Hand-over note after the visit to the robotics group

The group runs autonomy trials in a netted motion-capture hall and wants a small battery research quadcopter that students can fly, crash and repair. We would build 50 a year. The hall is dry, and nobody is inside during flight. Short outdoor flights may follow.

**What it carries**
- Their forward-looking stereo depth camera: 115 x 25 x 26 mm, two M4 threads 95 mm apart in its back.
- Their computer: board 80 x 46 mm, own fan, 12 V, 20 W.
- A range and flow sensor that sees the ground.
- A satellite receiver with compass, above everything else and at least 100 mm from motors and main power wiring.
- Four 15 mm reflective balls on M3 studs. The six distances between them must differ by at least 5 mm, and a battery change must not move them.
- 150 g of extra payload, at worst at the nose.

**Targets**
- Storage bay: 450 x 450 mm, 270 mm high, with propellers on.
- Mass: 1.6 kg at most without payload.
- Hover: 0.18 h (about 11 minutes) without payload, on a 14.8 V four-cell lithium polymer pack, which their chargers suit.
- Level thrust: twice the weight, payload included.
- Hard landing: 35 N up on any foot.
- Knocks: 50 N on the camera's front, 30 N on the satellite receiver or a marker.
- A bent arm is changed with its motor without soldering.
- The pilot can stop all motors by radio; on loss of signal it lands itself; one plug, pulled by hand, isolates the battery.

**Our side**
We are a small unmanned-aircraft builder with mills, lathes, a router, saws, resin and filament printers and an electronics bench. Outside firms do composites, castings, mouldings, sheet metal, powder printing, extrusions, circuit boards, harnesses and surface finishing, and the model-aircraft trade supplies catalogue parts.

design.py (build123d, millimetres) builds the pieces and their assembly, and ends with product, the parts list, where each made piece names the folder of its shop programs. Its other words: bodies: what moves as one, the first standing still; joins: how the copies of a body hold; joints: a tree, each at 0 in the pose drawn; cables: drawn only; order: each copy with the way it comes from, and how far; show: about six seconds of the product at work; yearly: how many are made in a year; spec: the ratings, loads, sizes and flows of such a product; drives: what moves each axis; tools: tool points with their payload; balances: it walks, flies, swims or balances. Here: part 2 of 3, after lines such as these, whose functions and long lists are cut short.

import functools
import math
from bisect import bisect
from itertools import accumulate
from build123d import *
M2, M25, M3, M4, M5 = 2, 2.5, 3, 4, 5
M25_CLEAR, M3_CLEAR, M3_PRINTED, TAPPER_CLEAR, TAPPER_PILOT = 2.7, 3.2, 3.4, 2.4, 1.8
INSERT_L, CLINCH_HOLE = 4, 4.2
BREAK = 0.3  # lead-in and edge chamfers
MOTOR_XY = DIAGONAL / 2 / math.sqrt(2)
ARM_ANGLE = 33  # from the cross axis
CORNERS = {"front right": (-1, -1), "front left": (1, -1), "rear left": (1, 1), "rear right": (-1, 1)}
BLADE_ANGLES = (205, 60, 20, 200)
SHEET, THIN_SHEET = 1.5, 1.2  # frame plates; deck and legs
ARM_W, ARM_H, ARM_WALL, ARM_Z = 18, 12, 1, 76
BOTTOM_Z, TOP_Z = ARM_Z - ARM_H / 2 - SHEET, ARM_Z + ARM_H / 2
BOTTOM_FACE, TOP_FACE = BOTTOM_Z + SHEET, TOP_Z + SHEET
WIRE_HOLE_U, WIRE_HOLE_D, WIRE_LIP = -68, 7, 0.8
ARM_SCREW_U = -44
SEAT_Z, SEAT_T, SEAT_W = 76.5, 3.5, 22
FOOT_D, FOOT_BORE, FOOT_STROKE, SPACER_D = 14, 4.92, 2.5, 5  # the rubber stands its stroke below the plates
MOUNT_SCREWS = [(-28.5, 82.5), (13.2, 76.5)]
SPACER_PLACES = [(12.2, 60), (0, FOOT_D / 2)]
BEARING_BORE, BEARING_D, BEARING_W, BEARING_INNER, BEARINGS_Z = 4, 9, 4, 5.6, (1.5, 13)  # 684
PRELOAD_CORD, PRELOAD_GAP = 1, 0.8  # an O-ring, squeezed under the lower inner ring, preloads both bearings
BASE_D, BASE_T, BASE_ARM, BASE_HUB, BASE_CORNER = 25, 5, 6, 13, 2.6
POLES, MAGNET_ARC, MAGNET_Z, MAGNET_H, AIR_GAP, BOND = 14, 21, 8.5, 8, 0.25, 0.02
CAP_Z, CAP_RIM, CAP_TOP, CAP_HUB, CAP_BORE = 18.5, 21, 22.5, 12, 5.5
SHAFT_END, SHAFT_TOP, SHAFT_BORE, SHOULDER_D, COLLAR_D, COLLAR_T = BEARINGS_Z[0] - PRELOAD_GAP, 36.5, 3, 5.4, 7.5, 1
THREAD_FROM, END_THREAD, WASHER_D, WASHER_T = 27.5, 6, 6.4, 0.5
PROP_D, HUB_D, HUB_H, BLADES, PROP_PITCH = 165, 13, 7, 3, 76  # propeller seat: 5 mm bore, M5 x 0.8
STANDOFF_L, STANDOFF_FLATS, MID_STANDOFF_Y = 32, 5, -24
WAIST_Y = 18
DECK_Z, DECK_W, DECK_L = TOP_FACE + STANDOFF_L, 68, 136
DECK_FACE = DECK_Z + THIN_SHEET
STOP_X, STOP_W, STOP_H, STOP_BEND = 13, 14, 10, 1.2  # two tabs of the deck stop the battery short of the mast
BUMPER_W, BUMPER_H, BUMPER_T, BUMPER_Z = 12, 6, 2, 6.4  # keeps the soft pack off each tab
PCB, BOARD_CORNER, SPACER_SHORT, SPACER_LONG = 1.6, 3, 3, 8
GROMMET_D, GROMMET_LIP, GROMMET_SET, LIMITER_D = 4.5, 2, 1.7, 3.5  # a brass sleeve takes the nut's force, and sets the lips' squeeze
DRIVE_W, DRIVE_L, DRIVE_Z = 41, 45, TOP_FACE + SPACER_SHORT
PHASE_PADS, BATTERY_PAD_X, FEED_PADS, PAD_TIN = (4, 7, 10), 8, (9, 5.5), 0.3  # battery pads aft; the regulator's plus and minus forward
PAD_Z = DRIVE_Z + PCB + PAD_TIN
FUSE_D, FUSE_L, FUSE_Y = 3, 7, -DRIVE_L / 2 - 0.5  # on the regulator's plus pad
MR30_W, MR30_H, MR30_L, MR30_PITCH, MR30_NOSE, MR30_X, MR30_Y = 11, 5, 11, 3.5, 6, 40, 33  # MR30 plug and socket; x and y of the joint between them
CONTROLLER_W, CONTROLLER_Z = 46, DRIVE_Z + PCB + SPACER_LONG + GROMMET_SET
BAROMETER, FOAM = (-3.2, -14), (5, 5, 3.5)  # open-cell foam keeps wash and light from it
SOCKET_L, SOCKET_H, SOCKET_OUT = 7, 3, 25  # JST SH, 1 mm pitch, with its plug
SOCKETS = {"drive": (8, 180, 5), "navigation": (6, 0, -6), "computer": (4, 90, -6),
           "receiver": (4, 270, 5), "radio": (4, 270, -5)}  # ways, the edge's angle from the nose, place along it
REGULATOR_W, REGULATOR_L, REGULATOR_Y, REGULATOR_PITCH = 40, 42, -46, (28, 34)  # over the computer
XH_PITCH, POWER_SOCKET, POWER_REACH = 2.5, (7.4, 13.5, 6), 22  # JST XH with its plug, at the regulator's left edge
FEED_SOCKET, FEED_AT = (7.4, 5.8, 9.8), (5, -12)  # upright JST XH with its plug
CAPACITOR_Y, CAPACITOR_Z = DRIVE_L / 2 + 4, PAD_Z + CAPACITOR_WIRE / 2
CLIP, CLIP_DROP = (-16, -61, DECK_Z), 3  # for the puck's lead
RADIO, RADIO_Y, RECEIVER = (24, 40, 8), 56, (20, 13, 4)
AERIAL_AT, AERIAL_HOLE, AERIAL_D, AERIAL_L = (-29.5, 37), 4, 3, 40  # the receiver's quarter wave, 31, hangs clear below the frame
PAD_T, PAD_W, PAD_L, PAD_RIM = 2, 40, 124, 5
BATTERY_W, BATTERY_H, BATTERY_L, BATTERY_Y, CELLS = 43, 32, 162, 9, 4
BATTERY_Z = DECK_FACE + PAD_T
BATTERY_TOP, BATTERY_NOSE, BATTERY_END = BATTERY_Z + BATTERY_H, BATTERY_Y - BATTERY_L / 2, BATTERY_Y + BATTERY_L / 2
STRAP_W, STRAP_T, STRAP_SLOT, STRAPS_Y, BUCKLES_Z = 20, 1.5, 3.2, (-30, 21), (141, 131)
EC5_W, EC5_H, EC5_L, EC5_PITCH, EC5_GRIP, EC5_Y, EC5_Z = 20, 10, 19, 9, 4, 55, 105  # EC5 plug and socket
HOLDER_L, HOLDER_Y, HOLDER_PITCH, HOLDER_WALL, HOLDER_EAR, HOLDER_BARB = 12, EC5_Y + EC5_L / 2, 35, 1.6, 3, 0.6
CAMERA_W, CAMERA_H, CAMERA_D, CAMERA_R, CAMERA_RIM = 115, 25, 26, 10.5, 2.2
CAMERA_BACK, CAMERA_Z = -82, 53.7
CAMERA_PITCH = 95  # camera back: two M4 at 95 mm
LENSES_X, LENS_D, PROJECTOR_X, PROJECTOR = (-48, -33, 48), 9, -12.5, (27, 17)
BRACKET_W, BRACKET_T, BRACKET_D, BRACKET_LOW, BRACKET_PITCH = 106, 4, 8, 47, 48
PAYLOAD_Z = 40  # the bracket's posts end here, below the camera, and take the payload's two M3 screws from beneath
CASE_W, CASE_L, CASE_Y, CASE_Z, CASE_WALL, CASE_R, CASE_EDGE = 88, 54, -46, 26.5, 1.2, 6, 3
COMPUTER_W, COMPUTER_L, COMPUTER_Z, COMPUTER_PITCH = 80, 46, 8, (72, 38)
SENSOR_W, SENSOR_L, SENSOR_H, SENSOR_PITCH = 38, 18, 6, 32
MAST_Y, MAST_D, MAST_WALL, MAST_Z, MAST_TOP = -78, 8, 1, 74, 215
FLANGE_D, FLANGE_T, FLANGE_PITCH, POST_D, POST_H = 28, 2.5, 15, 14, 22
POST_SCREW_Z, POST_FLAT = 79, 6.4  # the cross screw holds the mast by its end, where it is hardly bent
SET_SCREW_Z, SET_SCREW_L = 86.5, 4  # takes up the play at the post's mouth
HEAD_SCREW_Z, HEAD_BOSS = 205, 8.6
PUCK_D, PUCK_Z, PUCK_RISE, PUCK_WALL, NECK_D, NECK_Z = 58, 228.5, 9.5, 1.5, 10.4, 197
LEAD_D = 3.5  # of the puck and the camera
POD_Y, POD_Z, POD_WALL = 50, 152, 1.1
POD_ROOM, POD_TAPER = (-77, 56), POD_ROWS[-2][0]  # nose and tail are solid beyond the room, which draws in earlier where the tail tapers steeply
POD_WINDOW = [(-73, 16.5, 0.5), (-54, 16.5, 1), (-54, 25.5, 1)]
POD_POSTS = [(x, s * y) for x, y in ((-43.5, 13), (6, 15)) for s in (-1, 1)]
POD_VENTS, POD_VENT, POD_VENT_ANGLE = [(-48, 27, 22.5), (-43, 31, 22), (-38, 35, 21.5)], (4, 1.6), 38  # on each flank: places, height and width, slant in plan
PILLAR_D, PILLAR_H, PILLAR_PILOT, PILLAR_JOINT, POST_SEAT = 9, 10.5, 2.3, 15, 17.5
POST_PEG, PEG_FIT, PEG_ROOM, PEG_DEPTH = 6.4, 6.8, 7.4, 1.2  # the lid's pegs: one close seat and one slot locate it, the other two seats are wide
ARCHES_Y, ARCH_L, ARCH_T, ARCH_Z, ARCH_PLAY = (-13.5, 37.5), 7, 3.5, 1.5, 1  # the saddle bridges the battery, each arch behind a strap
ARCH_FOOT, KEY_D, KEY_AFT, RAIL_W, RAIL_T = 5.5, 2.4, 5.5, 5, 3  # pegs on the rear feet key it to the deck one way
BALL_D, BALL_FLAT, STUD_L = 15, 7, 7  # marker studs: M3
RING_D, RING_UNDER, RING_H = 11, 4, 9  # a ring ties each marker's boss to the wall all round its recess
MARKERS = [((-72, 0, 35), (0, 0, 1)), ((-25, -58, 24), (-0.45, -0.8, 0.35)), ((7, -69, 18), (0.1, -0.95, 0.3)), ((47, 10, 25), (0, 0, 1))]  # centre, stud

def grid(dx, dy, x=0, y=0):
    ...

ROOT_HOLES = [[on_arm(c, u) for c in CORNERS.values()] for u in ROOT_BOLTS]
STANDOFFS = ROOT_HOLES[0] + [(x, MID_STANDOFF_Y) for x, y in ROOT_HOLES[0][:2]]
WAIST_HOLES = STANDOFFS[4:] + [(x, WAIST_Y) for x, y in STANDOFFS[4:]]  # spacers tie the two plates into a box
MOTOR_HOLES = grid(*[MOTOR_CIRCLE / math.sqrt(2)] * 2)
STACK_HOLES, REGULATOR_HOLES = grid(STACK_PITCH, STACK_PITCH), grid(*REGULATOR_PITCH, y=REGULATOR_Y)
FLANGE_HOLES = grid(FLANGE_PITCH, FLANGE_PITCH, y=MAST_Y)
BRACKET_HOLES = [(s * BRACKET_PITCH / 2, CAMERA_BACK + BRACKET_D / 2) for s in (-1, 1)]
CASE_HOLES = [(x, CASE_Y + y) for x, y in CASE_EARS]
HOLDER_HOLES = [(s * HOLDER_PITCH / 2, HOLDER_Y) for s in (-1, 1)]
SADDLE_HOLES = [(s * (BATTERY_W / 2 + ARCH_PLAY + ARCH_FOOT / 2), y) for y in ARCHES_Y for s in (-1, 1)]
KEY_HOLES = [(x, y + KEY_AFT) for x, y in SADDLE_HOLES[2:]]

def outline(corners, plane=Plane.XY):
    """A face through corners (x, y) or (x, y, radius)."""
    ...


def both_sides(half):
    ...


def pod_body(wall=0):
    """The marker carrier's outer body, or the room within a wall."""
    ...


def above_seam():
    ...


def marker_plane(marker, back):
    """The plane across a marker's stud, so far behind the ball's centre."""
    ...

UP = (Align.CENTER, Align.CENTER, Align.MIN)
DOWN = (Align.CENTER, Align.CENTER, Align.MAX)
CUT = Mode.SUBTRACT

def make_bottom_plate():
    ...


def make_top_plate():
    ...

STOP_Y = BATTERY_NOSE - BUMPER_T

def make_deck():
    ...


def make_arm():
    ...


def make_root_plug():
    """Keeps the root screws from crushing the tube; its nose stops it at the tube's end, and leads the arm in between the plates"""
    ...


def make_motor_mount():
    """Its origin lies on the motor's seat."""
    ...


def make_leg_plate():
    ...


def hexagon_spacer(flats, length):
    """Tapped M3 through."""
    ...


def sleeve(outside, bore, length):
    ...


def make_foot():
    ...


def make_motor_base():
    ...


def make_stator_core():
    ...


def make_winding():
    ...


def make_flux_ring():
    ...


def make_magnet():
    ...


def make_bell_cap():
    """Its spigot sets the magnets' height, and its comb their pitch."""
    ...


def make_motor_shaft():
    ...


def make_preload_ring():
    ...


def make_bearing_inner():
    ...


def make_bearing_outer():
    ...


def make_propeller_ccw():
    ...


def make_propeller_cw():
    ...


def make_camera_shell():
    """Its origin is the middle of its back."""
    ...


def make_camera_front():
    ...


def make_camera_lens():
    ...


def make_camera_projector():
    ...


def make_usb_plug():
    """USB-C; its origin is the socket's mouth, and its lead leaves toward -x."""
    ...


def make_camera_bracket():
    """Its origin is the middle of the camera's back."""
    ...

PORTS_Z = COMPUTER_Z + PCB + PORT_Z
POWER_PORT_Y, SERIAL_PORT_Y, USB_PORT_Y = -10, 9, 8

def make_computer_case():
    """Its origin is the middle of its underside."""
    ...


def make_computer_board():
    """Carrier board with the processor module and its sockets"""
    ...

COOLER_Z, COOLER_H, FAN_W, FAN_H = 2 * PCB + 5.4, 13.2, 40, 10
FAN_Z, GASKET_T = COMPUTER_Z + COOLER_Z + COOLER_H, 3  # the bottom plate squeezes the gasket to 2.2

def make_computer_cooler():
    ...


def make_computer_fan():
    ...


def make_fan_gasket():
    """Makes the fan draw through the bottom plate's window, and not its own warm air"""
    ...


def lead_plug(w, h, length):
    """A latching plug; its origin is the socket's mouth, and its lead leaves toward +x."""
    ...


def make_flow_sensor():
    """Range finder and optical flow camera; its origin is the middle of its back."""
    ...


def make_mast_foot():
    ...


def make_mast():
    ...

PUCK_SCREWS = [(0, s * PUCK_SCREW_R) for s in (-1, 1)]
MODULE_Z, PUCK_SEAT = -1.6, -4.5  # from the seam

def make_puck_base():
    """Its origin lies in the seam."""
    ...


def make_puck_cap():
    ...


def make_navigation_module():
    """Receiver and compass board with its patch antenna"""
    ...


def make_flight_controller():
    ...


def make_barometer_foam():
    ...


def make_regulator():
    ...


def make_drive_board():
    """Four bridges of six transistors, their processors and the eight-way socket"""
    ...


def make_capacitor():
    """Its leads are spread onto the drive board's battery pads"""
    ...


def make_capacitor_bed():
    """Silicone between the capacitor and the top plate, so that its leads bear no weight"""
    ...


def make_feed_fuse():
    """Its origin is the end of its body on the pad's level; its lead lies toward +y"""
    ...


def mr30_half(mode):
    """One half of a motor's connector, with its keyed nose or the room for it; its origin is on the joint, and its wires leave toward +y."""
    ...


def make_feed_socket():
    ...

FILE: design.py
def side_socket(width, length, height):
    """A keyed side-entry socket with its plug; the lead leaves its origin toward -y."""
    with BuildPart() as p:
        with Locations((0, 2, 0)):
            Box(width, length - 2, height, align=(Align.CENTER, Align.MIN, Align.MIN))
        with Locations((0, 0, 0.4)):
            Box(width - 1, 2, height - 0.8, align=(Align.CENTER, Align.MIN, Align.MIN))
    return p.part


def signal_socket(ways):
    return side_socket(ways + 2, SOCKET_L, SOCKET_H)


def make_grommet():
    with BuildPart() as p:
        with Locations((0, 0, -GROMMET_LIP), (0, 0, PCB)):
            Cylinder(3.2, GROMMET_LIP, align=UP)
        Cylinder(GROMMET_D / 2, PCB, align=UP)
        Hole(LIMITER_D / 2)
    return p.part


def make_wire_grommet():
    """Guards the phase wires from the arm's cut edge; its origin lies on the arm's top"""
    with BuildPart() as p:
        with Locations((0, 0, 0), (0, 0, -ARM_WALL - WIRE_LIP)):
            Cylinder(WIRE_HOLE_D / 2 + 1, WIRE_LIP, align=UP)
        Cylinder(WIRE_HOLE_D / 2, ARM_WALL, align=DOWN)
        Hole(WIRE_HOLE_D / 2 - 1)
    return p.part


def make_cable_clip():
    """Sticks under a plate; the lead runs along y"""
    with BuildPart() as p:
        Box(7, 10, 1, align=DOWN)
        with BuildSketch(Plane.XZ):
            with Locations((0, -CLIP_DROP)):
                Circle(CLIP_DROP - 0.2)
                Circle(LEAD_D / 2 + 0.05, mode=CUT)
                Rectangle(1, CLIP_DROP, align=(Align.CENTER, Align.MAX), mode=CUT)
        extrude(amount=2.5, both=True)
    return p.part


def radio_unit(size, aerial_d, aerial_l, aerial_at):
    with BuildPart() as p:
        Box(*size, align=UP)
        fillet(p.edges().filter_by(Axis.Z), 1.5)
        with Locations(aerial_at):
            Cylinder(aerial_d / 2, aerial_l, align=UP)
    return p.part


def make_data_radio():
    return radio_unit(RADIO, 6, 30, Location((0, RADIO[1] / 2, RADIO[2] / 2 + 0.5), (-90, 0, 0)))


def make_receiver():
    """With the U.FL socket of its aerial's lead"""
    return radio_unit(RECEIVER, 2, 1.5, Location((-RECEIVER[0] / 2, 4, RECEIVER[2] / 2), (0, -90, 0)))


def make_aerial():
    """A soft whip whose grooved foot buttons into the bottom plate; its origin lies on the plate's underside"""
    whip, neck = AERIAL_D / 2, AERIAL_HOLE / 2
    profile = [(0, -AERIAL_L), (whip, -AERIAL_L, 1), (whip, -6), (neck + 1.5, -1.5), (neck + 1.5, 0), (neck, 0), (neck, SHEET), (neck + 0.7, SHEET), (whip, SHEET + 2), (0, SHEET + 2)]
    with BuildPart() as p:
        revolve(outline(profile, Plane.XZ), Axis.Z)
    return p.part


# ================================================================ battery
def make_battery():
    with BuildPart() as p:
        Box(BATTERY_W, BATTERY_L, BATTERY_H, align=UP)
        chamfer(p.faces().sort_by(Axis.Y)[-1].edges().filter_by(Axis.X), 5)
        fillet(p.edges(), 2)
        with BuildSketch(Plane.XZ):  # the creases between the cells
            with Locations((0, BATTERY_H / 2)):
                with GridLocations(BATTERY_W + 0.8, BATTERY_H / CELLS, 2, CELLS - 1):
                    Circle(1)
        extrude(amount=BATTERY_L / 2 - 8, both=True, mode=CUT)
    return p.part


def make_battery_pad():
    with BuildPart() as p:
        with BuildSketch():
            RectangleRounded(PAD_W, PAD_L, 4)
            RectangleRounded(PAD_W - 2 * PAD_RIM, PAD_L - 2 * PAD_RIM, 4, mode=CUT)
        extrude(amount=PAD_T)
    return p.part


def make_bumper():
    with BuildPart() as p:
        with BuildSketch(Plane.XZ):
            RectangleRounded(BUMPER_W, BUMPER_H, 1.5)
        extrude(amount=-BUMPER_T)
    return p.part


def make_strap():
    """Its origin lies under the deck."""
    half, high = BATTERY_W / 2, BATTERY_TOP - DECK_Z
    with BuildPart() as p:
        extrude(outline(both_sides([(half + STRAP_T, -STRAP_T, STRAP_T), (half + STRAP_T, high + STRAP_T, 1.5 + STRAP_T)]), Plane.XZ), STRAP_W / 2, both=True)
        extrude(outline(both_sides([(half, 0), (half, high, 1.5)]), Plane.XZ), STRAP_W / 2, both=True, mode=CUT)
    return p.part


def make_buckle():
    with BuildPart() as p:
        with BuildSketch(Plane.YZ):
            RectangleRounded(STRAP_W + 5, 11, 4)
            RectangleRounded(STRAP_W, 5, 1.5, mode=CUT)
        extrude(amount=2)
        fillet(p.faces().sort_by(Axis.X)[-1].edges(), 0.8)
    return p.part


def grip_grooves(radius):
    with BuildSketch(Plane.XY.offset(-EC5_H / 2)) as s:
        with Locations((0, EC5_L / 2)):
            with GridLocations(EC5_W, EC5_GRIP, 2, 4):
                Circle(radius)
    return s.sketch


def ec5_half(nose, mode):
    """One half of the connector, with its two contact sleeves or the room for them."""
    with BuildPart() as p:
        with BuildSketch(Plane.XZ):
            RectangleRounded(EC5_W, EC5_H, 2)
        extrude(amount=-EC5_L)
        extrude(grip_grooves(1), EC5_H, mode=CUT)
        with BuildSketch(Plane.XZ.offset(-nose)):
            with GridLocations(EC5_PITCH, 0, 2, 1):
                Circle(4)
            with Locations((EC5_PITCH / 2 + 2, 0)):
                RectangleRounded(4, 8, 0.5)  # keys the positive pole
        extrude(amount=8.5, mode=mode)
    return p.part


def make_battery_socket():
    return ec5_half(EC5_L, CUT)


def make_battery_plug():
    return ec5_half(0, Mode.ADD)


def make_socket_holder():
    """Stands on the top plate. The battery socket snaps in from above, and ribs in its grip grooves take the plug's pull"""
    inner, floor, barb = EC5_W / 2 + 0.15, EC5_Z - EC5_H / 2 - TOP_FACE, EC5_Z + EC5_H / 2 - 0.5 - TOP_FACE
    outer, ear, tip = inner + HOLDER_WALL, HOLDER_PITCH / 2 + 4, EC5_W / 2 - HOLDER_BARB
    half = [(inner - 1, floor - HOLDER_WALL, 2), (inner - 1, 0), (ear, 0), (ear, HOLDER_EAR), (outer, HOLDER_EAR, 1), (outer, barb + 2), (inner + 0.6, barb + 2),
            (tip, barb + 0.3), (tip, barb), (inner, barb), (inner, floor)]
    with BuildPart() as p:
        extrude(outline(both_sides(half), Plane.XZ), HOLDER_L / 2, both=True)
        with Locations((0, 0, floor)):
            with GridLocations(EC5_W + 0.1, EC5_GRIP, 2, 2):
                Cylinder(0.85, EC5_H - 3, align=UP)
        with GridLocations(HOLDER_PITCH, 0, 2, 1):
            Hole(M3_PRINTED / 2)
    return p.part


# ================================================================ marker carrier
STUD_SEAT = BALL_FLAT + SPACER_SHORT


def make_saddle():
    """Screwed to the deck and clear of battery and straps, so that the markers keep their place when the battery slides out aft between its legs."""
    sole, inner = DECK_FACE - POD_Z, BATTERY_W / 2 + ARCH_PLAY
    half = [(inner, ARCH_Z, 2), (inner, sole), (inner + ARCH_FOOT, sole), (inner + ARCH_FOOT, sole + 7), (inner + ARCH_T, sole + 11), (inner + ARCH_T, ARCH_Z + ARCH_T, 4)]
    front, rear = ARCHES_Y[0] - POD_Y, POD_POSTS[-1][0]
    with BuildPart() as p:
        for y in ARCHES_Y:
            extrude(outline(both_sides(half), Plane.YZ.offset(y - POD_Y)), ARCH_L / 2, both=True)
        chamfer([e for e in p.edges().filter_by(Axis.Z) if abs(abs(e.center().Y) - inner) < 0.01], 0.8)
        with Locations(*[((front + rear) / 2, y, ARCH_Z) for x, y in POD_POSTS[2:]]):
            Box(rear - front, RAIL_W, RAIL_T, align=UP)
        with Locations(*[(x, y, ARCH_Z) for x, y in POD_POSTS]):
            Cylinder(PILLAR_D / 2, PILLAR_H - ARCH_Z, align=UP)
        chamfer(p.edges().filter_by(GeomType.CIRCLE).group_by(Axis.Z)[-1], 0.5)
        with Locations(*[(x, y, PILLAR_H) for x, y in POD_POSTS]):
            Hole(PILLAR_PILOT / 2, 7)
        with Locations(*[(y - POD_Y, x, sole) for x, y in KEY_HOLES]):
            Box(KEY_AFT, KEY_D + 1.4, 2.5, align=UP)
            Cylinder(KEY_D / 2, THIN_SHEET + BREAK, align=DOWN)
        chamfer(p.edges().group_by(Axis.Z)[0], BREAK)
        with Locations(*[(y - POD_Y, x, sole) for x, y in SADDLE_HOLES]):
            Cylinder(TAPPER_PILOT / 2, 6.5, align=UP, mode=CUT)
    return p.part


def pod_room(markers):
    """The carrier's hollow, less the rings of these markers."""
    with BuildPart() as p:
        add(pod_body(POD_WALL))
        split(bisect_by=Plane.YZ.offset(POD_ROOM[0]), keep=Keep.TOP)
        split(bisect_by=Plane.YZ.offset(POD_ROOM[1]), keep=Keep.BOTTOM)
        with Locations(*[marker_plane(m, STUD_SEAT + RING_UNDER) for m in markers]):
            Cylinder(RING_D / 2, RING_H, align=UP, mode=CUT)
    return p.part


def make_carrier_shell():
    with BuildPart() as p:
        add(pod_body())
        add(pod_room(MARKERS[2:3]), mode=CUT)
        extrude(above_seam(), 80, both=True, mode=CUT)
        extrude(outline(POD_WINDOW, Plane.XZ.offset(-3)), 30, dir=(0, 1, 0), mode=CUT)
        with BuildSketch(*[Plane((x, s * y, z), (0, 0, 1), Vector(0, s).rotate(Axis.Z, s * POD_VENT_ANGLE)) for x, y, z in POD_VENTS for s in (-1, 1)]):
            SlotOverall(*POD_VENT)
        extrude(amount=5, both=True, mode=CUT)
        with Locations(*[(x, y, PILLAR_H) for x, y in POD_POSTS]):
            Cylinder(PILLAR_D / 2, PILLAR_JOINT - PILLAR_H + PEG_DEPTH, align=UP)
        with Locations(*[(x, y, PILLAR_H) for x, y in POD_POSTS[2:]]):  # sockets for the saddle's rear pillars
            with Locations((0, 0, 1.6)):
                Cylinder(PILLAR_D / 2 + 1.6, 5.8, align=DOWN)
            Cylinder(PILLAR_D / 2 + 0.2, PILLAR_H, align=DOWN, mode=CUT)
        with BuildSketch(Plane.XY.offset(PILLAR_JOINT)):  # seats for the lid's pegs
            with Locations(POD_POSTS[0]):
                Circle(PEG_FIT / 2)
            with Locations(POD_POSTS[2]):
                SlotOverall(PEG_ROOM, PEG_FIT)
            with Locations(*POD_POSTS[1::2]):
                Circle(PEG_ROOM / 2)
        extrude(amount=PEG_DEPTH, mode=CUT)
        with Locations(*[(x, y, PILLAR_JOINT) for x, y in POD_POSTS]):
            Hole(M3_PRINTED / 2)
        with Locations(marker_plane(MARKERS[2], STUD_SEAT)):
            Cylinder(3.6, 6, align=DOWN)
            Cylinder(3.6, 4, align=UP, mode=CUT)
            Hole(M3 / 2 + 0.5, 7)
    return p.part


def make_carrier_lid():
    with BuildPart() as posts:
        with Locations(*[(x, y, PILLAR_JOINT) for x, y in POD_POSTS]):
            Cylinder(POST_PEG / 2, 2, align=UP)
            with Locations((0, 0, 1.4)):
                Cylinder(4.2, 25, align=UP)
        chamfer(posts.edges().group_by(Axis.Z)[0], 0.4)
        add(pod_body(POD_WALL / 2), mode=Mode.INTERSECT)
    with BuildPart() as p:
        add(pod_body())
        add(pod_room(MARKERS[:2] + MARKERS[3:]), mode=CUT)
        extrude(above_seam(), 80, both=True, mode=Mode.INTERSECT)
        add(posts.part)
        with Locations(*[(x, y, POST_SEAT) for x, y in POD_POSTS]):  # wells for the screws
            Cylinder(3.1, 25, align=UP, mode=CUT)
            Hole(M3_PRINTED / 2, POST_SEAT - PILLAR_JOINT)
        with Locations(*[marker_plane(m, STUD_SEAT) for m in MARKERS[:2] + MARKERS[3:]]):
            Cylinder(3.6, 5, align=DOWN)
            Cylinder(3.6, 4, align=UP, mode=CUT)
            Hole(M3 / 2 + 0.5, 6)
    return p.part


def make_marker_ball():
    with BuildPart() as p:
        Sphere(BALL_D / 2)
        with Locations((0, 0, -BALL_FLAT)):
            Box(BALL_D, BALL_D, 2, align=DOWN, mode=CUT)
            Cylinder(M3 / 2, STUD_L, align=DOWN)
    return p.part


# ================================================================ standard parts
def screw(d, length, head_d, head_h, key, crown):
    """The head stands on z = 0 and the shank points to -z; crown is the width of the head's top."""
    with BuildPart() as p:
        with BuildSketch(Plane.XZ):
            with BuildLine():
                edge = 0.15 * head_h if crown < 0.7 * head_d else 0.8 * head_h
                Polyline((crown / 2, head_h), (0, head_h), (0, -length), (0.38 * d, -length), (d / 2, 0.12 * d - length), (d / 2, 0), (head_d / 2, 0), (head_d / 2, edge))
                RadiusArc((head_d / 2, edge), (crown / 2, head_h), -0.6 * head_d)
            make_face()
        revolve(axis=Axis.Z)
        with BuildSketch(Plane.XY.offset(head_h)):
            RegularPolygon(key / 2, 6, major_radius=False)
        extrude(amount=-0.55 * head_h, mode=CUT)
    return p.part


def button_screw(d, length):
    return screw(d, length, 1.9 * d, 0.55 * d, {M25: 1.5, M3: 2, M4: 2.5}[d], 0.9 * d)


def cap_screw(d, length):
    head = {M2: 3.8, M25: 4.5}[d]
    return screw(d, length, head, d, {M2: 1.5, M25: 2}[d], 0.9 * head)


def tapping_screw(d, length):
    with BuildPart() as p:
        revolve(outline([(0, -length), (0.1 * d, -length), (d / 2, 0.8 * d - length), (d / 2, 0), (0.95 * d, 0), (0.95 * d, 0.48 * d), (0.62 * d, 0.83 * d), (0, 0.83 * d)], Plane.XZ), Axis.Z)
        with Locations((0, 0, 0.83 * d)):
            Box(d, 0.2 * d, 0.45 * d, align=DOWN, mode=CUT)
            Box(0.2 * d, d, 0.45 * d, align=DOWN, mode=CUT)
    return p.part


def lock_nut(d, flats, hexagon, height):
    with BuildPart() as p:
        with BuildSketch():
            RegularPolygon(flats / 2, 6, major_radius=False)
        extrude(amount=hexagon)
        Cylinder(0.47 * flats, height, align=UP)
        fillet(p.edges().filter_by(GeomType.CIRCLE).sort_by(Axis.Z)[-1], 0.12 * flats)
        Hole(d / 2)
    return p.part


def clinch_stud(length):
    """Its head lies flush in the sheet's far face, on z = 0."""
    with BuildPart() as p:
        Cylinder(M3 / 2, length, align=UP)
        chamfer(p.edges().sort_by(Axis.Z)[-1], 0.36)
    return p.part


def clinch_nut():
    with BuildPart() as p:
        Cylinder(3.15, 1.5, align=UP)
        Cylinder(CLINCH_HOLE / 2, 0.9, align=DOWN)
        Hole(M3 / 2)
    return p.part


def set_screw(d, length):
    with BuildPart() as p:
        Cylinder(d / 2, length, align=DOWN)
        chamfer(p.edges().sort_by(Axis.Z)[0], 0.12 * d)
        with BuildSketch():
            RegularPolygon(d / 4, 6, major_radius=False)
        extrude(amount=-d / 2, mode=CUT)
    return p.part


def insert(d):
    with BuildPart() as p:
        Cylinder(d / 2 + 0.5, INSERT_L, align=DOWN)
        Hole(d / 2)
    return p.part


# ================================================================ places
FLIP = Rot(180, 0, 0)
ARMS = [Pos(i * MOTOR_XY, j * MOTOR_XY) * Rot(0, 0, {(1, 1): ARM_ANGLE, (-1, 1): 180 - ARM_ANGLE, (-1, -1): 180 + ARM_ANGLE, (1, -1): -ARM_ANGLE}[i, j]) for i, j in CORNERS.values()]
STATORS = [arm * Pos(0, 0, SEAT_Z) for arm in ARMS]
ROTORS = [Pos(i * MOTOR_XY, j * MOTOR_XY, SEAT_Z) * Rot(0, 0, angle) for (i, j), angle in zip(CORNERS.values(), BLADE_ANGLES)]
CAMERA = Pos(0, CAMERA_BACK, CAMERA_Z)
CASE = Pos(0, CASE_Y, CASE_Z)
PUCK = Pos(0, MAST_Y, PUCK_Z)
POD = Pos(0, POD_Y, POD_Z) * Rot(0, 0, 90)
REGULATOR = Pos(0, REGULATOR_Y, DRIVE_Z + PCB)
CAPACITOR = Pos(0, CAPACITOR_Y, CAPACITOR_Z) * Rot(0, 0, 180)
MR30_Z = TOP_FACE + MR30_H / 2
MOTOR_PLUGS = [Pos(i * MR30_X, j * MR30_Y, MR30_Z) * Rot(0, 0, 90 - 90 * j) for i, j in CORNERS.values()]
PORT_X = COMPUTER_W / 2 + 1


def across(arm, u, z, v):
    """On an arm's side at v, with z pointing out of that side."""
    return arm * Location((u, v, z), (-math.copysign(90, v), 0, 0))


def socket_place(name):
    ways, angle, along = SOCKETS[name]
    return Rot(0, 0, angle) * Pos(along, -SOCKET_OUT, CONTROLLER_Z + PCB)


def stud_place(marker, back):
    return POD * Location(marker_plane(marker, back))


if __name__ == "__main__":
    arm_tube, root_plug, mount, leg_plate, leg_spacer, foot = make_arm(), make_root_plug(), make_motor_mount(), make_leg_plate(), sleeve(SPACER_D, M3, ARM_W), make_foot()
    base, core, winding, ring, magnet, cap, shaft = make_motor_base(), make_stator_core(), make_winding(), make_flux_ring(), make_magnet(), make_bell_cap(), make_motor_shaft()
    inner_ring, outer_ring, preload_ring, ccw, cw = make_bearing_inner(), make_bearing_outer(), make_preload_ring(), make_propeller_ccw(), make_propeller_cw()
    m3x6, m3x8, m3x18, m3x20 = (button_screw(M3, length) for length in (6, 8, 18, 20))
    stud_10, stud_12, stud_20, stud_25 = (clinch_stud(length) for length in (10, 12, 20, 25))
    m4x8, m25x6, m2x5, washer = button_screw(M4, 8), button_screw(M25, 6), cap_screw(M2, 5), sleeve(WASHER_D, 2.2, WASHER_T)
    short_tapper, long_tapper, pod_tapper = tapping_screw(2.2, 6.5), tapping_screw(2.2, 9.5), tapping_screw(2.9, 13)
    m3_nut, m5_nut, root_nut, m3_insert, m25_insert = lock_nut(M3, 5.5, 2.4, 4), lock_nut(M5, 8, 4.7, 6.2), clinch_nut(), insert(M3), insert(M25)
    short_spacer, long_spacer, standoff = sleeve(5.5, M3_CLEAR, SPACER_SHORT), hexagon_spacer(5.5, SPACER_LONG), hexagon_spacer(STANDOFF_FLATS, STANDOFF_L)
    grommet, limiter = make_grommet(), sleeve(LIMITER_D, M3 + 0.1, PCB + 2 * GROMMET_SET)
    lens, usb_plug, socket_4, motor_plug, motor_socket = make_camera_lens(), make_usb_plug(), signal_socket(4), mr30_half(Mode.ADD), mr30_half(CUT)
    strap, buckle, bumper, ball = make_strap(), make_buckle(), make_bumper(), make_marker_ball()
    wire_grommet, waist_spacer = make_wire_grommet(), sleeve(6, M3_CLEAR, ARM_H)
    sides = (-1, 1)
    assembly = Compound(children=[
        Pos(0, 0, BOTTOM_Z) * make_bottom_plate(),  # Bottom plate-1
        Pos(0, 0, TOP_Z) * make_top_plate(),  # Top plate-1
        Pos(0, 0, DECK_Z) * make_deck(),  # Deck-1
        *[a * Pos(0, 0, ARM_Z) * arm_tube for a in ARMS],  # Arm
        *[a * Pos(0, 0, ARM_Z) * root_plug for a in ARMS],  # Root plug
        *[a * Pos(WIRE_HOLE_U, 0, TOP_Z) * wire_grommet for a in ARMS],  # Wire grommet
        Pos(*CLIP) * make_cable_clip(),  # Cable clip-1
        *[Pos(x, y, BOTTOM_Z) * FLIP * m3x20 for x, y in ROOT_HOLES[0]],  # Inner root screw
        *[Pos(x, y, BOTTOM_Z) * FLIP * m3x18 for x, y in ROOT_HOLES[1]],  # Outer root screw
        *[Pos(x, y, TOP_FACE) * root_nut for x, y in ROOT_HOLES[1]],  # Root nut
        *[Pos(x, y, TOP_FACE) * standoff for x, y in STANDOFFS],  # Deck standoff
        *[Pos(x, y, BOTTOM_FACE) * waist_spacer for x, y in WAIST_HOLES],  # Waist spacer
        *[Pos(x, y, BOTTOM_Z) * stud_20 for x, y in WAIST_HOLES],  # Waist stud
        *[Pos(x, y, TOP_FACE) * m3_nut for x, y in WAIST_HOLES[2:]],  # Waist nut
        *[Pos(x, y, DECK_FACE) * m3x6 for x, y in STANDOFFS],  # Deck screw
        *[s * mount for s in STATORS],  # Motor mount
        *[across(a, ARM_SCREW_U, ARM_Z, s * ARM_W / 2) * m3x6 for a in ARMS for s in sides],  # Arm screw
        *[a * Location((0, v, 0), (90, 0, 0)) * leg_plate for a in ARMS for v in (-ARM_W / 2, ARM_W / 2 + THIN_SHEET)],  # Leg plate
        *[across(a, u, z, ARM_W / 2) * FLIP * leg_spacer for a in ARMS for u, z in SPACER_PLACES],  # Leg spacer
        *[across(a, *SPACER_PLACES[1], ARM_W / 2) * FLIP * foot for a in ARMS],  # Foot
        *[across(a, u, z, s * (ARM_W / 2 + THIN_SHEET)) * m3x6 for a in ARMS for s in sides for u, z in MOUNT_SCREWS + SPACER_PLACES],  # Leg screw
        *[s * base for s in STATORS],  # Motor base
        *[s * Pos(x, y, -SEAT_T) * FLIP * m3x8 for s in STATORS for x, y in MOTOR_HOLES],  # Motor screw
        *[s * core for s in STATORS],  # Stator core
        *[s * winding for s in STATORS],  # Winding
        *[s * Pos(0, 0, z) * outer_ring for s in STATORS for z in BEARINGS_Z],  # Bearing outer ring
        *[r * Pos(0, 0, z) * inner_ring for r in ROTORS for z in BEARINGS_Z],  # Bearing inner ring
        *[r * shaft for r in ROTORS],  # Motor shaft
        *[r * cap for r in ROTORS],  # Bell cap
        *[r * ring for r in ROTORS],  # Flux ring
        *[r * Rot(0, 0, k * 360 / POLES) * magnet for r in ROTORS for k in range(POLES)],  # Magnet
        *[r * Pos(0, 0, SHAFT_END + PRELOAD_GAP / 2) * preload_ring for r in ROTORS],  # Preload ring
        *[r * Pos(0, 0, SHAFT_END - WASHER_T) * washer for r in ROTORS],  # Shaft washer
        *[r * Pos(0, 0, SHAFT_END - WASHER_T) * FLIP * m2x5 for r in ROTORS],  # Shaft screw
        *[at * motor_plug for at in MOTOR_PLUGS],  # Motor plug
        *[at * Rot(0, 0, 180) * motor_socket for at in MOTOR_PLUGS],  # Motor socket
        *[r * Pos(0, 0, CAP_TOP) * ccw for r in ROTORS[0::2]],  # Propeller CCW
        *[r * Pos(0, 0, CAP_TOP) * cw for r in ROTORS[1::2]],  # Propeller CW
        *[r * Pos(0, 0, CAP_TOP + HUB_H) * m5_nut for r in ROTORS],  # Propeller nut
        CAMERA * make_camera_shell(),  # Camera shell-1
        CAMERA * make_camera_front(),  # Camera front-1
        *[CAMERA * Pos(x, 0) * lens for x in LENSES_X],  # Camera lens
        CAMERA * Pos(PROJECTOR_X, 0) * make_camera_projector(),  # Camera projector-1
        CAMERA * make_camera_bracket(),  # Camera bracket-1
        *[CAMERA * Location((s * CAMERA_PITCH / 2, BRACKET_T, 0), (-90, 0, 0)) * m4x8 for s in sides],  # Camera screw

        CAMERA * Pos(-CAMERA_W / 2, -CAMERA_D / 2) * usb_plug,  # USB plug-1
        CASE * Pos(-PORT_X, USB_PORT_Y, PORTS_Z) * usb_plug,  # USB plug-2
        *[Pos(x, y, BOTTOM_Z) * m3_insert for x, y in BRACKET_HOLES + CASE_HOLES],  # Insert
        *[stud_place(m, STUD_SEAT) * m3_insert for m in MARKERS],  # Insert
        *[Pos(x, y, PAYLOAD_Z) * FLIP * m3_insert for x, y in BRACKET_HOLES],  # Insert
        *[Pos(x, y, BOTTOM_FACE) * m3x6 for x, y in BRACKET_HOLES + CASE_HOLES],  # Belly screw
        CASE * make_computer_case(),  # Computer case-1
        CASE * Pos(0, 0, COMPUTER_Z) * make_computer_board(),  # Computer board-1
        CASE * Pos(0, 0, COMPUTER_Z + COOLER_Z) * make_computer_cooler(),  # Computer cooler-1
        CASE * Pos(0, 0, FAN_Z) * make_computer_fan(),  # Computer fan-1
        CASE * Pos(0, 0, FAN_Z + FAN_H) * make_fan_gasket(),  # Fan gasket-1
        *[CASE * Pos(x, y, COMPUTER_Z) * m25_insert for x, y in grid(*COMPUTER_PITCH)],  # Computer insert
        *[CASE * Pos(x, y, COMPUTER_Z + PCB) * m25x6 for x, y in grid(*COMPUTER_PITCH)],  # Computer screw
        CASE * Pos(PORT_X, POWER_PORT_Y, PORTS_Z) * lead_plug(9, 4.4, 9),  # Computer power plug-1
        CASE * Pos(PORT_X, SERIAL_PORT_Y, PORTS_Z) * lead_plug(6, 3, 6),  # Computer serial plug-1
        CASE * make_flow_sensor(),  # Flow sensor-1
        *[CASE * Pos(s * SENSOR_PITCH / 2, 0, -1.5) * FLIP * short_tapper for s in sides],  # Sensor screw
        Pos(0, MAST_Y, BOTTOM_FACE) * make_mast_foot(),  # Mast foot-1
        *[Pos(x, y, BOTTOM_Z) * stud_10 for x, y in FLANGE_HOLES],  # Flange stud
        *[Pos(x, y, BOTTOM_FACE + FLANGE_T) * Rot(0, 0, math.copysign(15, x * (y - MAST_Y))) * m3_nut for x, y in FLANGE_HOLES],  # Flange nut
        Pos(0, MAST_Y, MAST_Z) * make_mast(),  # Mast-1
        Location((0, MAST_Y - POST_FLAT, POST_SCREW_Z), (90, 0, 0)) * cap_screw(M25, 14),  # Mast screw-1
        Location((0, MAST_Y - MAST_D / 2 - SET_SCREW_L, SET_SCREW_Z), (90, 0, 0)) * set_screw(M3, SET_SCREW_L),  # Mast set screw-1
        PUCK * make_puck_base(),  # Puck base-1
        PUCK * Pos(0, 0, MODULE_Z) * make_navigation_module(),  # Navigation module-1
        PUCK * make_puck_cap(),  # Puck cap-1
        *[PUCK * Pos(x, y, PUCK_SEAT) * FLIP * long_tapper for x, y in PUCK_SCREWS],  # Puck screw
        Location((HEAD_BOSS, MAST_Y, HEAD_SCREW_Z), (0, 90, 0)) * long_tapper,  # Neck screw-1
        *[Pos(x, y, TOP_Z) * stud_25 for x, y in STACK_HOLES],  # Stack stud
        *[Pos(x, y, TOP_Z) * stud_12 for x, y in REGULATOR_HOLES],  # Regulator stud
        *[Pos(x, y, TOP_FACE) * short_spacer for x, y in STACK_HOLES + REGULATOR_HOLES],  # Short spacer
        *[stud_place(m, STUD_SEAT) * short_spacer for m in MARKERS],  # Short spacer
        Pos(0, 0, DRIVE_Z) * make_drive_board(),  # Drive board-1
        CAPACITOR * make_capacitor(),  # Capacitor-1
        CAPACITOR * make_capacitor_bed(),  # Capacitor bed-1
        Pos(FEED_PADS[0], FUSE_Y, PAD_Z) * make_feed_fuse(),  # Feed fuse-1
        *[Pos(x, y, DRIVE_Z + PCB) * long_spacer for x, y in STACK_HOLES],  # Long spacer
        Pos(0, 0, CONTROLLER_Z) * make_flight_controller(),  # Flight controller-1
        Pos(*BAROMETER, CONTROLLER_Z + PCB) * make_barometer_foam(),  # Barometer foam-1
        *[Pos(x, y, CONTROLLER_Z) * grommet for x, y in STACK_HOLES],  # Grommet
        *[Pos(x, y, CONTROLLER_Z - GROMMET_SET) * limiter for x, y in STACK_HOLES],  # Grommet sleeve
        *[Pos(x, y, CONTROLLER_Z + PCB + GROMMET_SET) * m3_nut for x, y in STACK_HOLES],  # Stack nut
        socket_place("drive") * signal_socket(8),  # Socket 8-way-1
        socket_place("navigation") * signal_socket(6),  # Socket 6-way-1
        *[socket_place(name) * socket_4 for name in ("computer", "receiver", "radio")],  # Socket 4-way
        Pos(0, REGULATOR_Y, DRIVE_Z) * make_regulator(),  # Regulator-1
        REGULATOR * Pos(*FEED_AT) * make_feed_socket(),  # Feed socket-1
        REGULATOR * Rot(0, 0, 90) * Pos(0, -POWER_REACH) * side_socket(*POWER_SOCKET),  # Power socket-1
        *[Pos(x, y, DRIVE_Z + PCB) * m3_nut for x, y in REGULATOR_HOLES],  # Regulator nut
        Pos(0, RADIO_Y, BOTTOM_FACE) * make_data_radio(),  # Data radio-1
        Pos(0, WAIST_Y, BOTTOM_FACE) * make_receiver(),  # Receiver-1
        Pos(*AERIAL_AT, BOTTOM_Z) * make_aerial(),  # Aerial-1
        Pos(0, HOLDER_Y, TOP_FACE) * make_socket_holder(),  # Socket holder-1
        *[Pos(x, y, TOP_Z) * stud_10 for x, y in HOLDER_HOLES],  # Holder stud
        *[Pos(x, y, TOP_FACE + HOLDER_EAR) * m3_nut for x, y in HOLDER_HOLES],  # Holder nut
        Pos(0, EC5_Y, EC5_Z) * make_battery_socket(),  # Battery socket-1
        Pos(0, EC5_Y + EC5_L, EC5_Z) * make_battery_plug(),  # Battery plug-1
        Pos(0, 0, DECK_FACE) * make_battery_pad(),  # Battery pad-1
        *[Pos(s * STOP_X, STOP_Y, DECK_Z + BUMPER_Z) * bumper for s in sides],  # Bumper
        Pos(0, BATTERY_Y, BATTERY_Z) * make_battery(),  # Battery-1
        *[Pos(0, y, DECK_Z) * strap for y in STRAPS_Y],  # Strap
        *[Pos(BATTERY_W / 2 + STRAP_T, y, z) * buckle for y, z in zip(STRAPS_Y, BUCKLES_Z)],  # Buckle
        POD * make_saddle(),  # Saddle-1
        *[Pos(x, y, DECK_Z) * FLIP * short_tapper for x, y in SADDLE_HOLES],  # Saddle screw
        POD * make_carrier_shell(),  # Carrier shell-1
        POD * make_carrier_lid(),  # Carrier lid-1
        *[POD * Pos(x, y, POST_SEAT) * pod_tapper for x, y in POD_POSTS],  # Carrier screw
        *[stud_place(m, 0) * ball for m in MARKERS],  # Marker ball
    ])


# ================================================================ product
def made(folder, material, finish, **more):
    return {"folder": folder, "material": material, "finish": finish, **more}


def bought(name, material, finish, grams, **more):
    return {"bought": name, "material": material, "finish": finish, "grams": grams, **more}


def standard(name, finish="stainless steel"):
    return {"bought": name, "finish": finish}


def tapped(d, pitch, start, end):
    return {"male": False, "d": d, "pitch": pitch, "from": list(start), "to": list(end)}


def copies(name, *numbers):
    return [f"{name}-{n}" for n in numbers]


def share(name, each, n):
    """The copies that belong to corner n, where each corner has so many."""
    return copies(name, *range(each * (n - 1) + 1, each * n + 1))


ALUMINIUM, BENT_ALUMINIUM, NYLON = "aluminium 6061-T6", "aluminium 5052-H32", "PA12"
BLACK, BLACK_METAL, DARK_STEEL = "#1c1c1e plastic", "black anodised", "blackened steel"
CAMERA_UNIT = "stereo depth camera with projector, USB 3, 5 V 3 W"
COMPUTER_UNIT = "companion computer 12 V 20 W (input 9 to 19 volts) with heat sink and fan"
MOTOR_UNIT = "brushless outrunner motor 2507, 1700 rpm/V, 14.8 V 30 A, balanced to G2.5"
GROMMET_UNIT = "damping grommet M3 with its brass sleeve"
STRAP_UNIT = "hook-and-loop strap 20 mm with its buckle"
PIECES = {
    "Bottom plate": made("bottom_plate", ALUMINIUM, BLACK_METAL),
    "Top plate": made("top_plate", ALUMINIUM, BLACK_METAL),
    "Deck": made("deck", BENT_ALUMINIUM, BLACK_METAL),
    "Arm": made("arm", ALUMINIUM, BLACK_METAL),
    "Leg plate": made("leg_plate", ALUMINIUM, BLACK_METAL),
    "Mast": made("mast", ALUMINIUM, BLACK_METAL),
    "Root plug": made("root_plug", NYLON, BLACK),
    "Motor mount": made("motor_mount", ALUMINIUM, BLACK_METAL),
    "Foot": made("foot", "rubber EPDM", "black rubber"),
    "Camera bracket": made("camera_bracket", NYLON, BLACK),
    "Computer case": made("computer_case", NYLON, "#2a2624 plastic"),
    "Mast foot": made("mast_foot", ALUMINIUM, BLACK_METAL),
    "Puck base": made("puck_base", NYLON, BLACK),
    "Puck cap": made("puck_cap", NYLON, "#33342f plastic"),
    "Flight controller": made("flight_controller", "FR4", "black plastic"),
    "Regulator": made("regulator", "FR4", "green plastic"),
    "Socket holder": made("socket_holder", NYLON, BLACK),
    "Battery pad": made("battery_pad", "rubber EPDM", "black rubber"),
    "Saddle": made("saddle", NYLON, BLACK),
    "Carrier shell": made("carrier_shell", NYLON, "#e8341c plastic"),
    "Carrier lid": made("carrier_lid", NYLON, "#1f2b2b plastic"),
    "Motor base": bought(MOTOR_UNIT, "aluminium", BLACK_METAL, 4.3, threads=[tapped(M3, 0.5, (x, y, 0), (x, y, BASE_T)) for x, y in MOTOR_HOLES]),
    "Stator core": bought(MOTOR_UNIT, "electrical steel M270-35A", "#2c5a3c paint", 10),
    "Winding": bought(MOTOR_UNIT, "copper", "copper", 7),
    "Bearing outer ring": bought(MOTOR_UNIT, "bearing steel 100Cr6", "steel", 1.1),
    "Bearing inner ring": bought(MOTOR_UNIT, "bearing steel 100Cr6", "steel", 0.4),
    "Motor shaft": bought(MOTOR_UNIT, "stainless steel 420", "stainless steel", 3.7,
                          threads=[{"male": True, "d": M5, "pitch": 0.8, "from": [0, 0, SHAFT_TOP], "to": [0, 0, THREAD_FROM]}]),
    "Bell cap": bought(MOTOR_UNIT, "aluminium", "aluminium", 4),
    "Flux ring": bought(MOTOR_UNIT, "steel", "nickel", 9.2),
    "Magnet": bought(MOTOR_UNIT, "neodymium", "nickel", 0.5),
    "Preload ring": bought(MOTOR_UNIT, "rubber NBR", "black rubber", 0.02),
    "Shaft washer": bought(MOTOR_UNIT, "brass", "brass", 0.1),
    "Shaft screw": bought(MOTOR_UNIT, "steel", "stainless steel", 0.3),
    "Motor plug": bought("MR30 plug, 3 poles, 30 A", "PA6", "#e89a20 plastic", 1.2),
    "Motor socket": bought("MR30 socket, 3 poles, 30 A", "PA6", "#e89a20 plastic", 1.2),
    "Propeller CCW": bought("three-blade propeller 6.5 x 3 inch, anticlockwise", "PC", "#33302c plastic", 6.5),
    "Propeller CW": bought("three-blade propeller 6.5 x 3 inch, clockwise", "PC", "#33302c plastic", 6.5),
    "Camera shell": bought(CAMERA_UNIT, "aluminium", "aluminium", 88,
                           threads=[tapped(M4, 0.7, (s * CAMERA_PITCH / 2, 0, 0), (s * CAMERA_PITCH / 2, -6, 0)) for s in (-1, 1)]),
    "Camera front": bought(CAMERA_UNIT, "glass", "#121316 plastic", 8),
    "Camera lens": bought(CAMERA_UNIT, "glass", "#141e46 plastic", 0.3),
    "Camera projector": bought(CAMERA_UNIT, "glass", "#66686a plastic", 2),
    "USB plug": bought("USB-C plug of the camera's lead", "PVC", BLACK, 4),
    "Computer board": bought(COMPUTER_UNIT, "FR4", "#1d4a2c plastic", 70),
    "Computer cooler": bought(COMPUTER_UNIT, "aluminium", BLACK_METAL, 38),
    "Computer fan": bought(COMPUTER_UNIT, "PBT-GF30", BLACK, 12),
    "Fan gasket": bought("self-adhesive fan gasket 40 x 3", "foam", "black foam", 0.1),
    "Computer power plug": bought("XT30 plug 15 A", "PA6", BLACK, 1.5),
    "Computer serial plug": bought("JST GH plug, 4 ways", "PA6", "#e8e4d8 plastic", 0.3),
    "Flow sensor": bought("range and optical flow sensor 5 V 0.5 W", "ABS", BLACK, 5),
    "Navigation module": bought("satellite receiver module with patch antenna and compass, 5 V 0.3 W", "FR4", "#b8a888 plastic", 16),
    "Drive board": bought("four-channel brushless motor driver board (ESC) 4 x 40 A, 14.8 V, with current sensing and limit", "FR4", "#20242c plastic", 14),
    "Capacitor": bought("electrolytic capacitor 1000 uF 35 V", "aluminium", BLACK, 3),
    "Capacitor bed": bought("bead of neutral-cure silicone adhesive", "silicone", "#e8e4d8 rubber", 0.1),
    "Barometer foam": bought("self-adhesive pad of open-cell foam 5 x 5", "foam", "black foam", 0.01),
    "Socket 8-way": bought("JST SH socket with plug, 8 ways", "PA6", "#e8e4d8 plastic", 0.3),
    "Socket 6-way": bought("JST SH socket with plug, 6 ways", "PA6", "#e8e4d8 plastic", 0.25),
    "Socket 4-way": bought("JST SH socket with plug, 4 ways", "PA6", "#e8e4d8 plastic", 0.2),
    "Power socket": bought("JST XH socket with plug, 2 ways, 3 A", "PA6", "#e8e4d8 plastic", 0.5),
    "Feed socket": bought("upright JST XH socket with plug, 2 ways, 3 A", "PA6", "#e8e4d8 plastic", 0.5),
    "Feed fuse": bought("wire-ended fuse 4 A in a shrink sleeve", "PBT-GF30", "#d8321e plastic", 0.3),
    "Data radio": bought("data radio 915 MHz, 5 V 0.5 W", "ABS", BLACK, 14),
    "Receiver": bought("control receiver 2.4 GHz with U.FL socket, 5 V 0.3 W", "FR4", BLACK, 2),
    "Aerial": bought("whip aerial 2.4 GHz with a grommet foot and U.FL lead", "TPE", "black rubber", 0.8),
    "Battery": bought("lithium polymer battery 4S 14.8 V 4200 mAh 45C with balance lead", "lithium polymer", "#c4c4c0 plastic", 400),  # charged off the aircraft; the balance lead, tucked under a strap, is not drawn
    "Bumper": bought("self-adhesive rubber bumper 12 x 6 x 2", "rubber", "black rubber", 0.17),
    "Battery socket": bought("EC5 socket 120 A", "PA6", "#1f5c8c plastic", 6),
    "Battery plug": bought("EC5 plug 120 A", "PA6", "#1f5c8c plastic", 6),
    "Strap": bought(STRAP_UNIT, "fabric", "black fabric", 2.7),
    "Buckle": bought(STRAP_UNIT, "stainless steel 304", "stainless steel", 1.9),
    "Marker ball": bought("reflective marker ball 15 mm with M3 stud", "PA6", "#e6e6e0 plastic", 2,
                          threads=[{"male": True, "d": M3, "pitch": 0.5, "from": [0, 0, -BALL_FLAT], "to": [0, 0, -BALL_FLAT - STUD_L]}]),
    "Grommet": bought(GROMMET_UNIT, "silicone", "#d8452c rubber", 0.15),
    "Grommet sleeve": bought(GROMMET_UNIT, "brass", "brass", 0.1),
    "Wire grommet": bought("cable grommet for a 7 mm hole in 1 mm", "rubber", "black rubber", 0.15),
    "Cable clip": bought("self-adhesive cable clip 3.5 mm", "PA6", BLACK, 0.2),
    "Deck standoff": bought("aluminium hexagon standoff M3 x 32, 5 across flats", "aluminium", BLACK_METAL, 1.4, threads=[tapped(M3, 0.5, (0, 0, 0), (0, 0, STANDOFF_L))]),
    "Leg spacer": bought("round aluminium standoff M3 x 18, 5 across", "aluminium", BLACK_METAL, 0.65, threads=[tapped(M3, 0.5, (0, 0, 0), (0, 0, ARM_W))]),
    "Waist spacer": bought("aluminium spacer 3.2 x 6 x 12", "aluminium", BLACK_METAL, 0.65),
    "Short spacer": bought("nylon spacer 3.2 x 5.5 x 3", "PA6", BLACK, 0.05),
    "Long spacer": bought("nylon hexagon standoff M3 x 8, 5.5 across flats", "PA6", BLACK, 0.2, threads=[tapped(M3, 0.5, (0, 0, 0), (0, 0, SPACER_LONG))]),
    **{name: standard("ISO7380 M3x6") for name in ("Deck screw", "Leg screw", "Belly screw")},
    "Arm screw": standard("ISO7380 M3x6", DARK_STEEL),
    "Motor screw": standard("ISO7380 M3x8", DARK_STEEL),
    "Inner root screw": standard("ISO7380 M3x20"),
    "Outer root screw": standard("ISO7380 M3x18"),
    "Root nut": standard("CLINCH M3"),
    **{name: standard("STUD M3x10") for name in ("Flange stud", "Holder stud")},
    "Regulator stud": standard("STUD M3x12"),
    "Waist stud": standard("STUD M3x20"),
    "Stack stud": standard("STUD M3x25"),
    **{name: standard("ISO10511 M3") for name in ("Waist nut", "Flange nut", "Stack nut", "Regulator nut", "Holder nut")},
    **{name: standard("TAPPING 2.2x9.5", DARK_STEEL) for name in ("Puck screw", "Neck screw")},
    "Camera screw": standard("ISO7380 M4x8"),
    "Computer screw": standard("ISO7380 M2.5x6"),
    "Mast screw": standard("ISO4762 M2.5x14"),
    "Mast set screw": standard("ISO4026 M3x4"),
    "Propeller nut": standard("ISO7040 M5"),
    **{name: standard("TAPPING 2.2x6.5", DARK_STEEL) for name in ("Sensor screw", "Saddle screw")},
    "Carrier screw": standard("TAPPING 2.9x13", DARK_STEEL),
    "Insert": standard("INSERT M3x4", "brass"),
    "Computer insert": standard("INSERT M2.5x4", "brass"),
}
STATOR_PIECES = {"Motor base": 1, "Stator core": 1, "Winding": 1, "Bearing outer ring": 2}
ROTOR_PIECES = {"Motor shaft": 1, "Bell cap": 1, "Flux ring": 1, "Magnet": POLES, "Bearing inner ring": 2, "Preload ring": 1, "Shaft washer": 1, "Shaft screw": 1}
PROPELLERS = ["Propeller CCW-1", "Propeller CW-1", "Propeller CCW-2", "Propeller CW-2"]
FOUR = (1, 2, 3, 4)
INSERTS_IN = ["Camera bracket-1"] * 2 + ["Computer case-1"] * 4 + ["Carrier lid-1"] * 2 + ["Carrier shell-1", "Carrier lid-1"] + ["Camera bracket-1"] * 2
SIGNAL_SOCKETS = ["Socket 8-way-1", "Socket 6-way-1", *copies("Socket 4-way", 1, 2, 3)]
BOTTOM_STUDS = copies("Waist stud", *FOUR) + copies("Flange stud", *FOUR)
TOP_STUDS = copies("Stack stud", *FOUR) + copies("Regulator stud", *FOUR) + copies("Holder stud", 1, 2)
# Every screw that ends in metal without a lock nut is set with thread lock.
JOINS = [
    *[[stud, "Bottom plate-1", "press"] for stud in BOTTOM_STUDS],
    *[[clinched, "Top plate-1", "press"] for clinched in TOP_STUDS + copies("Root nut", *FOUR)],
    *[[f"{inside}-{n}", f"Arm-{n}", "glue"] for n in FOUR for inside in ("Motor mount", "Root plug")],
    *[[f"Foot-{n}", f"Leg spacer-{2 * n}", "press"] for n in FOUR],  # and captive between the leg plates
    ["Puck base-1", "Mast-1", "glue"],
    # the inserts are knurled and melted in
    *[[f"Insert-{k + 1}", host, "press"] for k, host in enumerate(INSERTS_IN)],
    *[[f"Computer insert-{n}", "Computer case-1", "press"] for n in FOUR],
    *[[socket, "Flight controller-1", "solder"] for socket in SIGNAL_SOCKETS],
    *[[socket, "Regulator-1", "solder"] for socket in ("Feed socket-1", "Power socket-1")],
    *[[leaded, "Drive board-1", "solder"] for leaded in ("Capacitor-1", "Feed fuse-1")],
    ["Battery socket-1", "Socket holder-1", "snap"],
    *[["Capacitor bed-1", other, "glue"] for other in ("Capacitor-1", "Top plate-1")],
    # plugs are held by sprung contacts or a latch, and come out by hand
    ["USB plug-1", "Camera shell-1", "press"],
    *[[plug, "Computer board-1", "press"] for plug in ("USB plug-2", "Computer power plug-1", "Computer serial plug-1")],
    ["Battery plug-1", "Battery socket-1", "press"],
    *[[f"Motor plug-{n}", f"Motor socket-{n}", "press"] for n in FOUR],
    # on adhesive tape, which peels off
    *[[stuck, "Bottom plate-1", "glue"] for stuck in ("Data radio-1", "Receiver-1")],
    *[[stuck, "Top plate-1", "glue"] for stuck in copies("Motor socket", *FOUR)],
    *[[stuck, "Deck-1", "glue"] for stuck in ("Battery pad-1", "Bumper-1", "Bumper-2", "Cable clip-1")],
    ["Fan gasket-1", "Computer fan-1", "glue"], ["Barometer foam-1", "Flight controller-1", "glue"],
    # drawn tight through the buckle and closed by hook and loop
    *[[strap, held, "tie"] for strap in copies("Strap", 1, 2) for held in ("Battery-1", "Deck-1")],
]


# ---------------------------------------------------------------- order of assembly
def put(names, way=None, travel=30):
    step = {"put": [names] if isinstance(names, str) else names}
    return {**step, "from": [round(v, 4) for v in way], "travel": travel} if way else step


def heading(place, way):
    return tuple((Rot(*place.orientation) * Pos(*way)).position)


ABOVE, BELOW, FRONT, REAR, LEFT, RIGHT = (0, 0, 1), (0, 0, -1), (0, -1, 0), (0, 1, 0), (1, 0, 0), (-1, 0, 0)


def motor(n, pieces):
    return [c for piece, each in pieces.items() for c in share(piece, each, n)]


def arm_steps(n):
    """The motor's wires are drawn through mount, tube and grommet, and their plug is soldered on, while the arm lies on the bench."""
    inward, near, far = (heading(ARMS[n - 1], way) for way in (RIGHT, FRONT, REAR))
    plates, screws = share("Leg plate", 2, n), share("Leg screw", 8, n)
    return {"group": f"arm {n}", "steps": [
        put(f"Motor mount-{n}"), put(motor(n, STATOR_PIECES | ROTOR_PIECES), ABOVE), put(share("Motor screw", 4, n), BELOW), put(f"Arm-{n}", inward),
        put(f"Arm screw-{2 * n - 1}", near), put(f"Arm screw-{2 * n}", far), put(f"Root plug-{n}", inward, 40), put(f"Wire grommet-{n}", ABOVE),
        put(plates[0], near), put(screws[:2], near), put(share("Leg spacer", 2, n), far), put(screws[2:4], near), put(f"Foot-{n}", far),
        put(plates[1], far), put(screws[4:], far)]}


def root_steps(n):
    """An arm slides in between the plates and is screwed fast before the next; it comes out the same way."""
    return [put(f"@arm {n}", heading(ARMS[n - 1], LEFT), 50), put([f"Inner root screw-{n}", f"Outer root screw-{n}"], BELOW), put(f"Deck standoff-{n}", ABOVE)]


def marker_steps(n):
    way = heading(stud_place(MARKERS[n - 1], 0), ABOVE)
    return [put(name, way) for name in (f"Insert-{6 + n}", f"Short spacer-{8 + n}", f"Marker ball-{n}")]


ORDER = [
    *[arm_steps(n) for n in FOUR],
    {"group": "controller", "steps": [put("Flight controller-1"), put([*SIGNAL_SOCKETS, "Barometer foam-1"], ABOVE), put(copies("Grommet", *FOUR), ABOVE), put(copies("Grommet sleeve", *FOUR), ABOVE)]},
    {"group": "regulator", "steps": [put("Regulator-1"), put(["Feed socket-1", "Power socket-1"], ABOVE)]},
    # The tails of the battery socket, the four motor sockets and the regulator's feed are soldered to the bare drive board here; nothing is soldered on the aircraft.
    {"group": "drive", "steps": [put("Drive board-1"), put(["Capacitor-1", "Feed fuse-1"], ABOVE)]},
    {"group": "stack", "steps": [
        put("Top plate-1"), put(TOP_STUDS, BELOW), put(copies("Root nut", *FOUR), ABOVE), put("Socket holder-1", ABOVE), put(copies("Holder nut", 1, 2), ABOVE),
        put(copies("Short spacer", *range(1, 9)) + ["Capacitor bed-1"], ABOVE), put("@regulator", ABOVE), put(copies("Regulator nut", *FOUR), ABOVE),
        put("@drive", ABOVE), put(copies("Long spacer", *FOUR), ABOVE), put("Battery socket-1", ABOVE), put("@controller", ABOVE), put(copies("Stack nut", *FOUR), ABOVE)]},
    {"group": "camera", "steps": [
        put(["Camera shell-1", "Camera front-1", "Camera projector-1", *copies("Camera lens", 1, 2, 3)]), put("Camera bracket-1", REAR),
        put(copies("Camera screw", 1, 2), REAR), put(copies("Insert", 1, 2), ABOVE), put(copies("Insert", 11, 12), BELOW), put("USB plug-1", RIGHT, 40)]},
    {"group": "computer", "steps": [
        put("Computer case-1"), put(copies("Insert", 3, 4, 5, 6) + copies("Computer insert", *FOUR), ABOVE, 45),
        put(["Computer board-1", "Computer cooler-1", "Computer fan-1"], ABOVE, 45), put(copies("Computer screw", *FOUR), ABOVE, 45), put("Fan gasket-1", ABOVE),
        put("Flow sensor-1", BELOW), put(copies("Sensor screw", 1, 2), BELOW)]},
    {"group": "deck", "steps": [
        put("Deck-1"), put("Battery pad-1", ABOVE), put(copies("Bumper", 1, 2), REAR), put("Cable clip-1", BELOW),
        put("Saddle-1", ABOVE), put(copies("Saddle screw", *FOUR), BELOW)]},
    {"group": "mast", "steps": [
        put("Puck base-1"), put("Navigation module-1", ABOVE), put("Puck cap-1", ABOVE), put(copies("Puck screw", 1, 2), BELOW),
        put("Mast-1", BELOW), put("Neck screw-1", LEFT)]},
    {"group": "shell", "steps": [put("Carrier shell-1"), *marker_steps(3)]},
    {"group": "lid", "steps": [put("Carrier lid-1"), *[step for n in (1, 2, 4) for step in marker_steps(n)]]},
    put("Bottom plate-1"), put(BOTTOM_STUDS, BELOW), put("Aerial-1", BELOW), put("Mast foot-1", ABOVE), put(copies("Flange nut", *FOUR), ABOVE),
    put(["Data radio-1", "Receiver-1", *copies("Waist spacer", *FOUR)], ABOVE), put("@stack", ABOVE, 50), *[step for n in FOUR for step in root_steps(n)],
    put(copies("Waist nut", 1, 2) + copies("Deck standoff", 5, 6), ABOVE),
    put("@camera", BELOW, 70), put(copies("Belly screw", 1, 2), ABOVE, 50), put("@computer", BELOW, 70), put(copies("Belly screw", 3, 4, 5, 6), ABOVE, 20),
    put(copies("Motor socket", *FOUR), ABOVE), put(copies("Motor plug", 1, 2), FRONT, 8), put(copies("Motor plug", 3, 4), REAR, 8),
    put("USB plug-2", RIGHT, 40), put(["Computer power plug-1", "Computer serial plug-1"], LEFT, 10),
    put("@deck", ABOVE), put(copies("Deck screw", *range(1, 7)), ABOVE), put("@mast", ABOVE, 50), put(["Mast screw-1", "Mast set screw-1"], FRONT),
    put("@shell", ABOVE), put("@lid", ABOVE), put(copies("Carrier screw", *FOUR), ABOVE), put("Battery-1", REAR, 170),
    {"put": copies("Strap", 1, 2), "in_place": "threaded"}, put(copies("Buckle", 1, 2), LEFT),
    put("Battery plug-1", REAR), put(PROPELLERS, ABOVE), put(copies("Propeller nut", *FOUR), ABOVE),
]
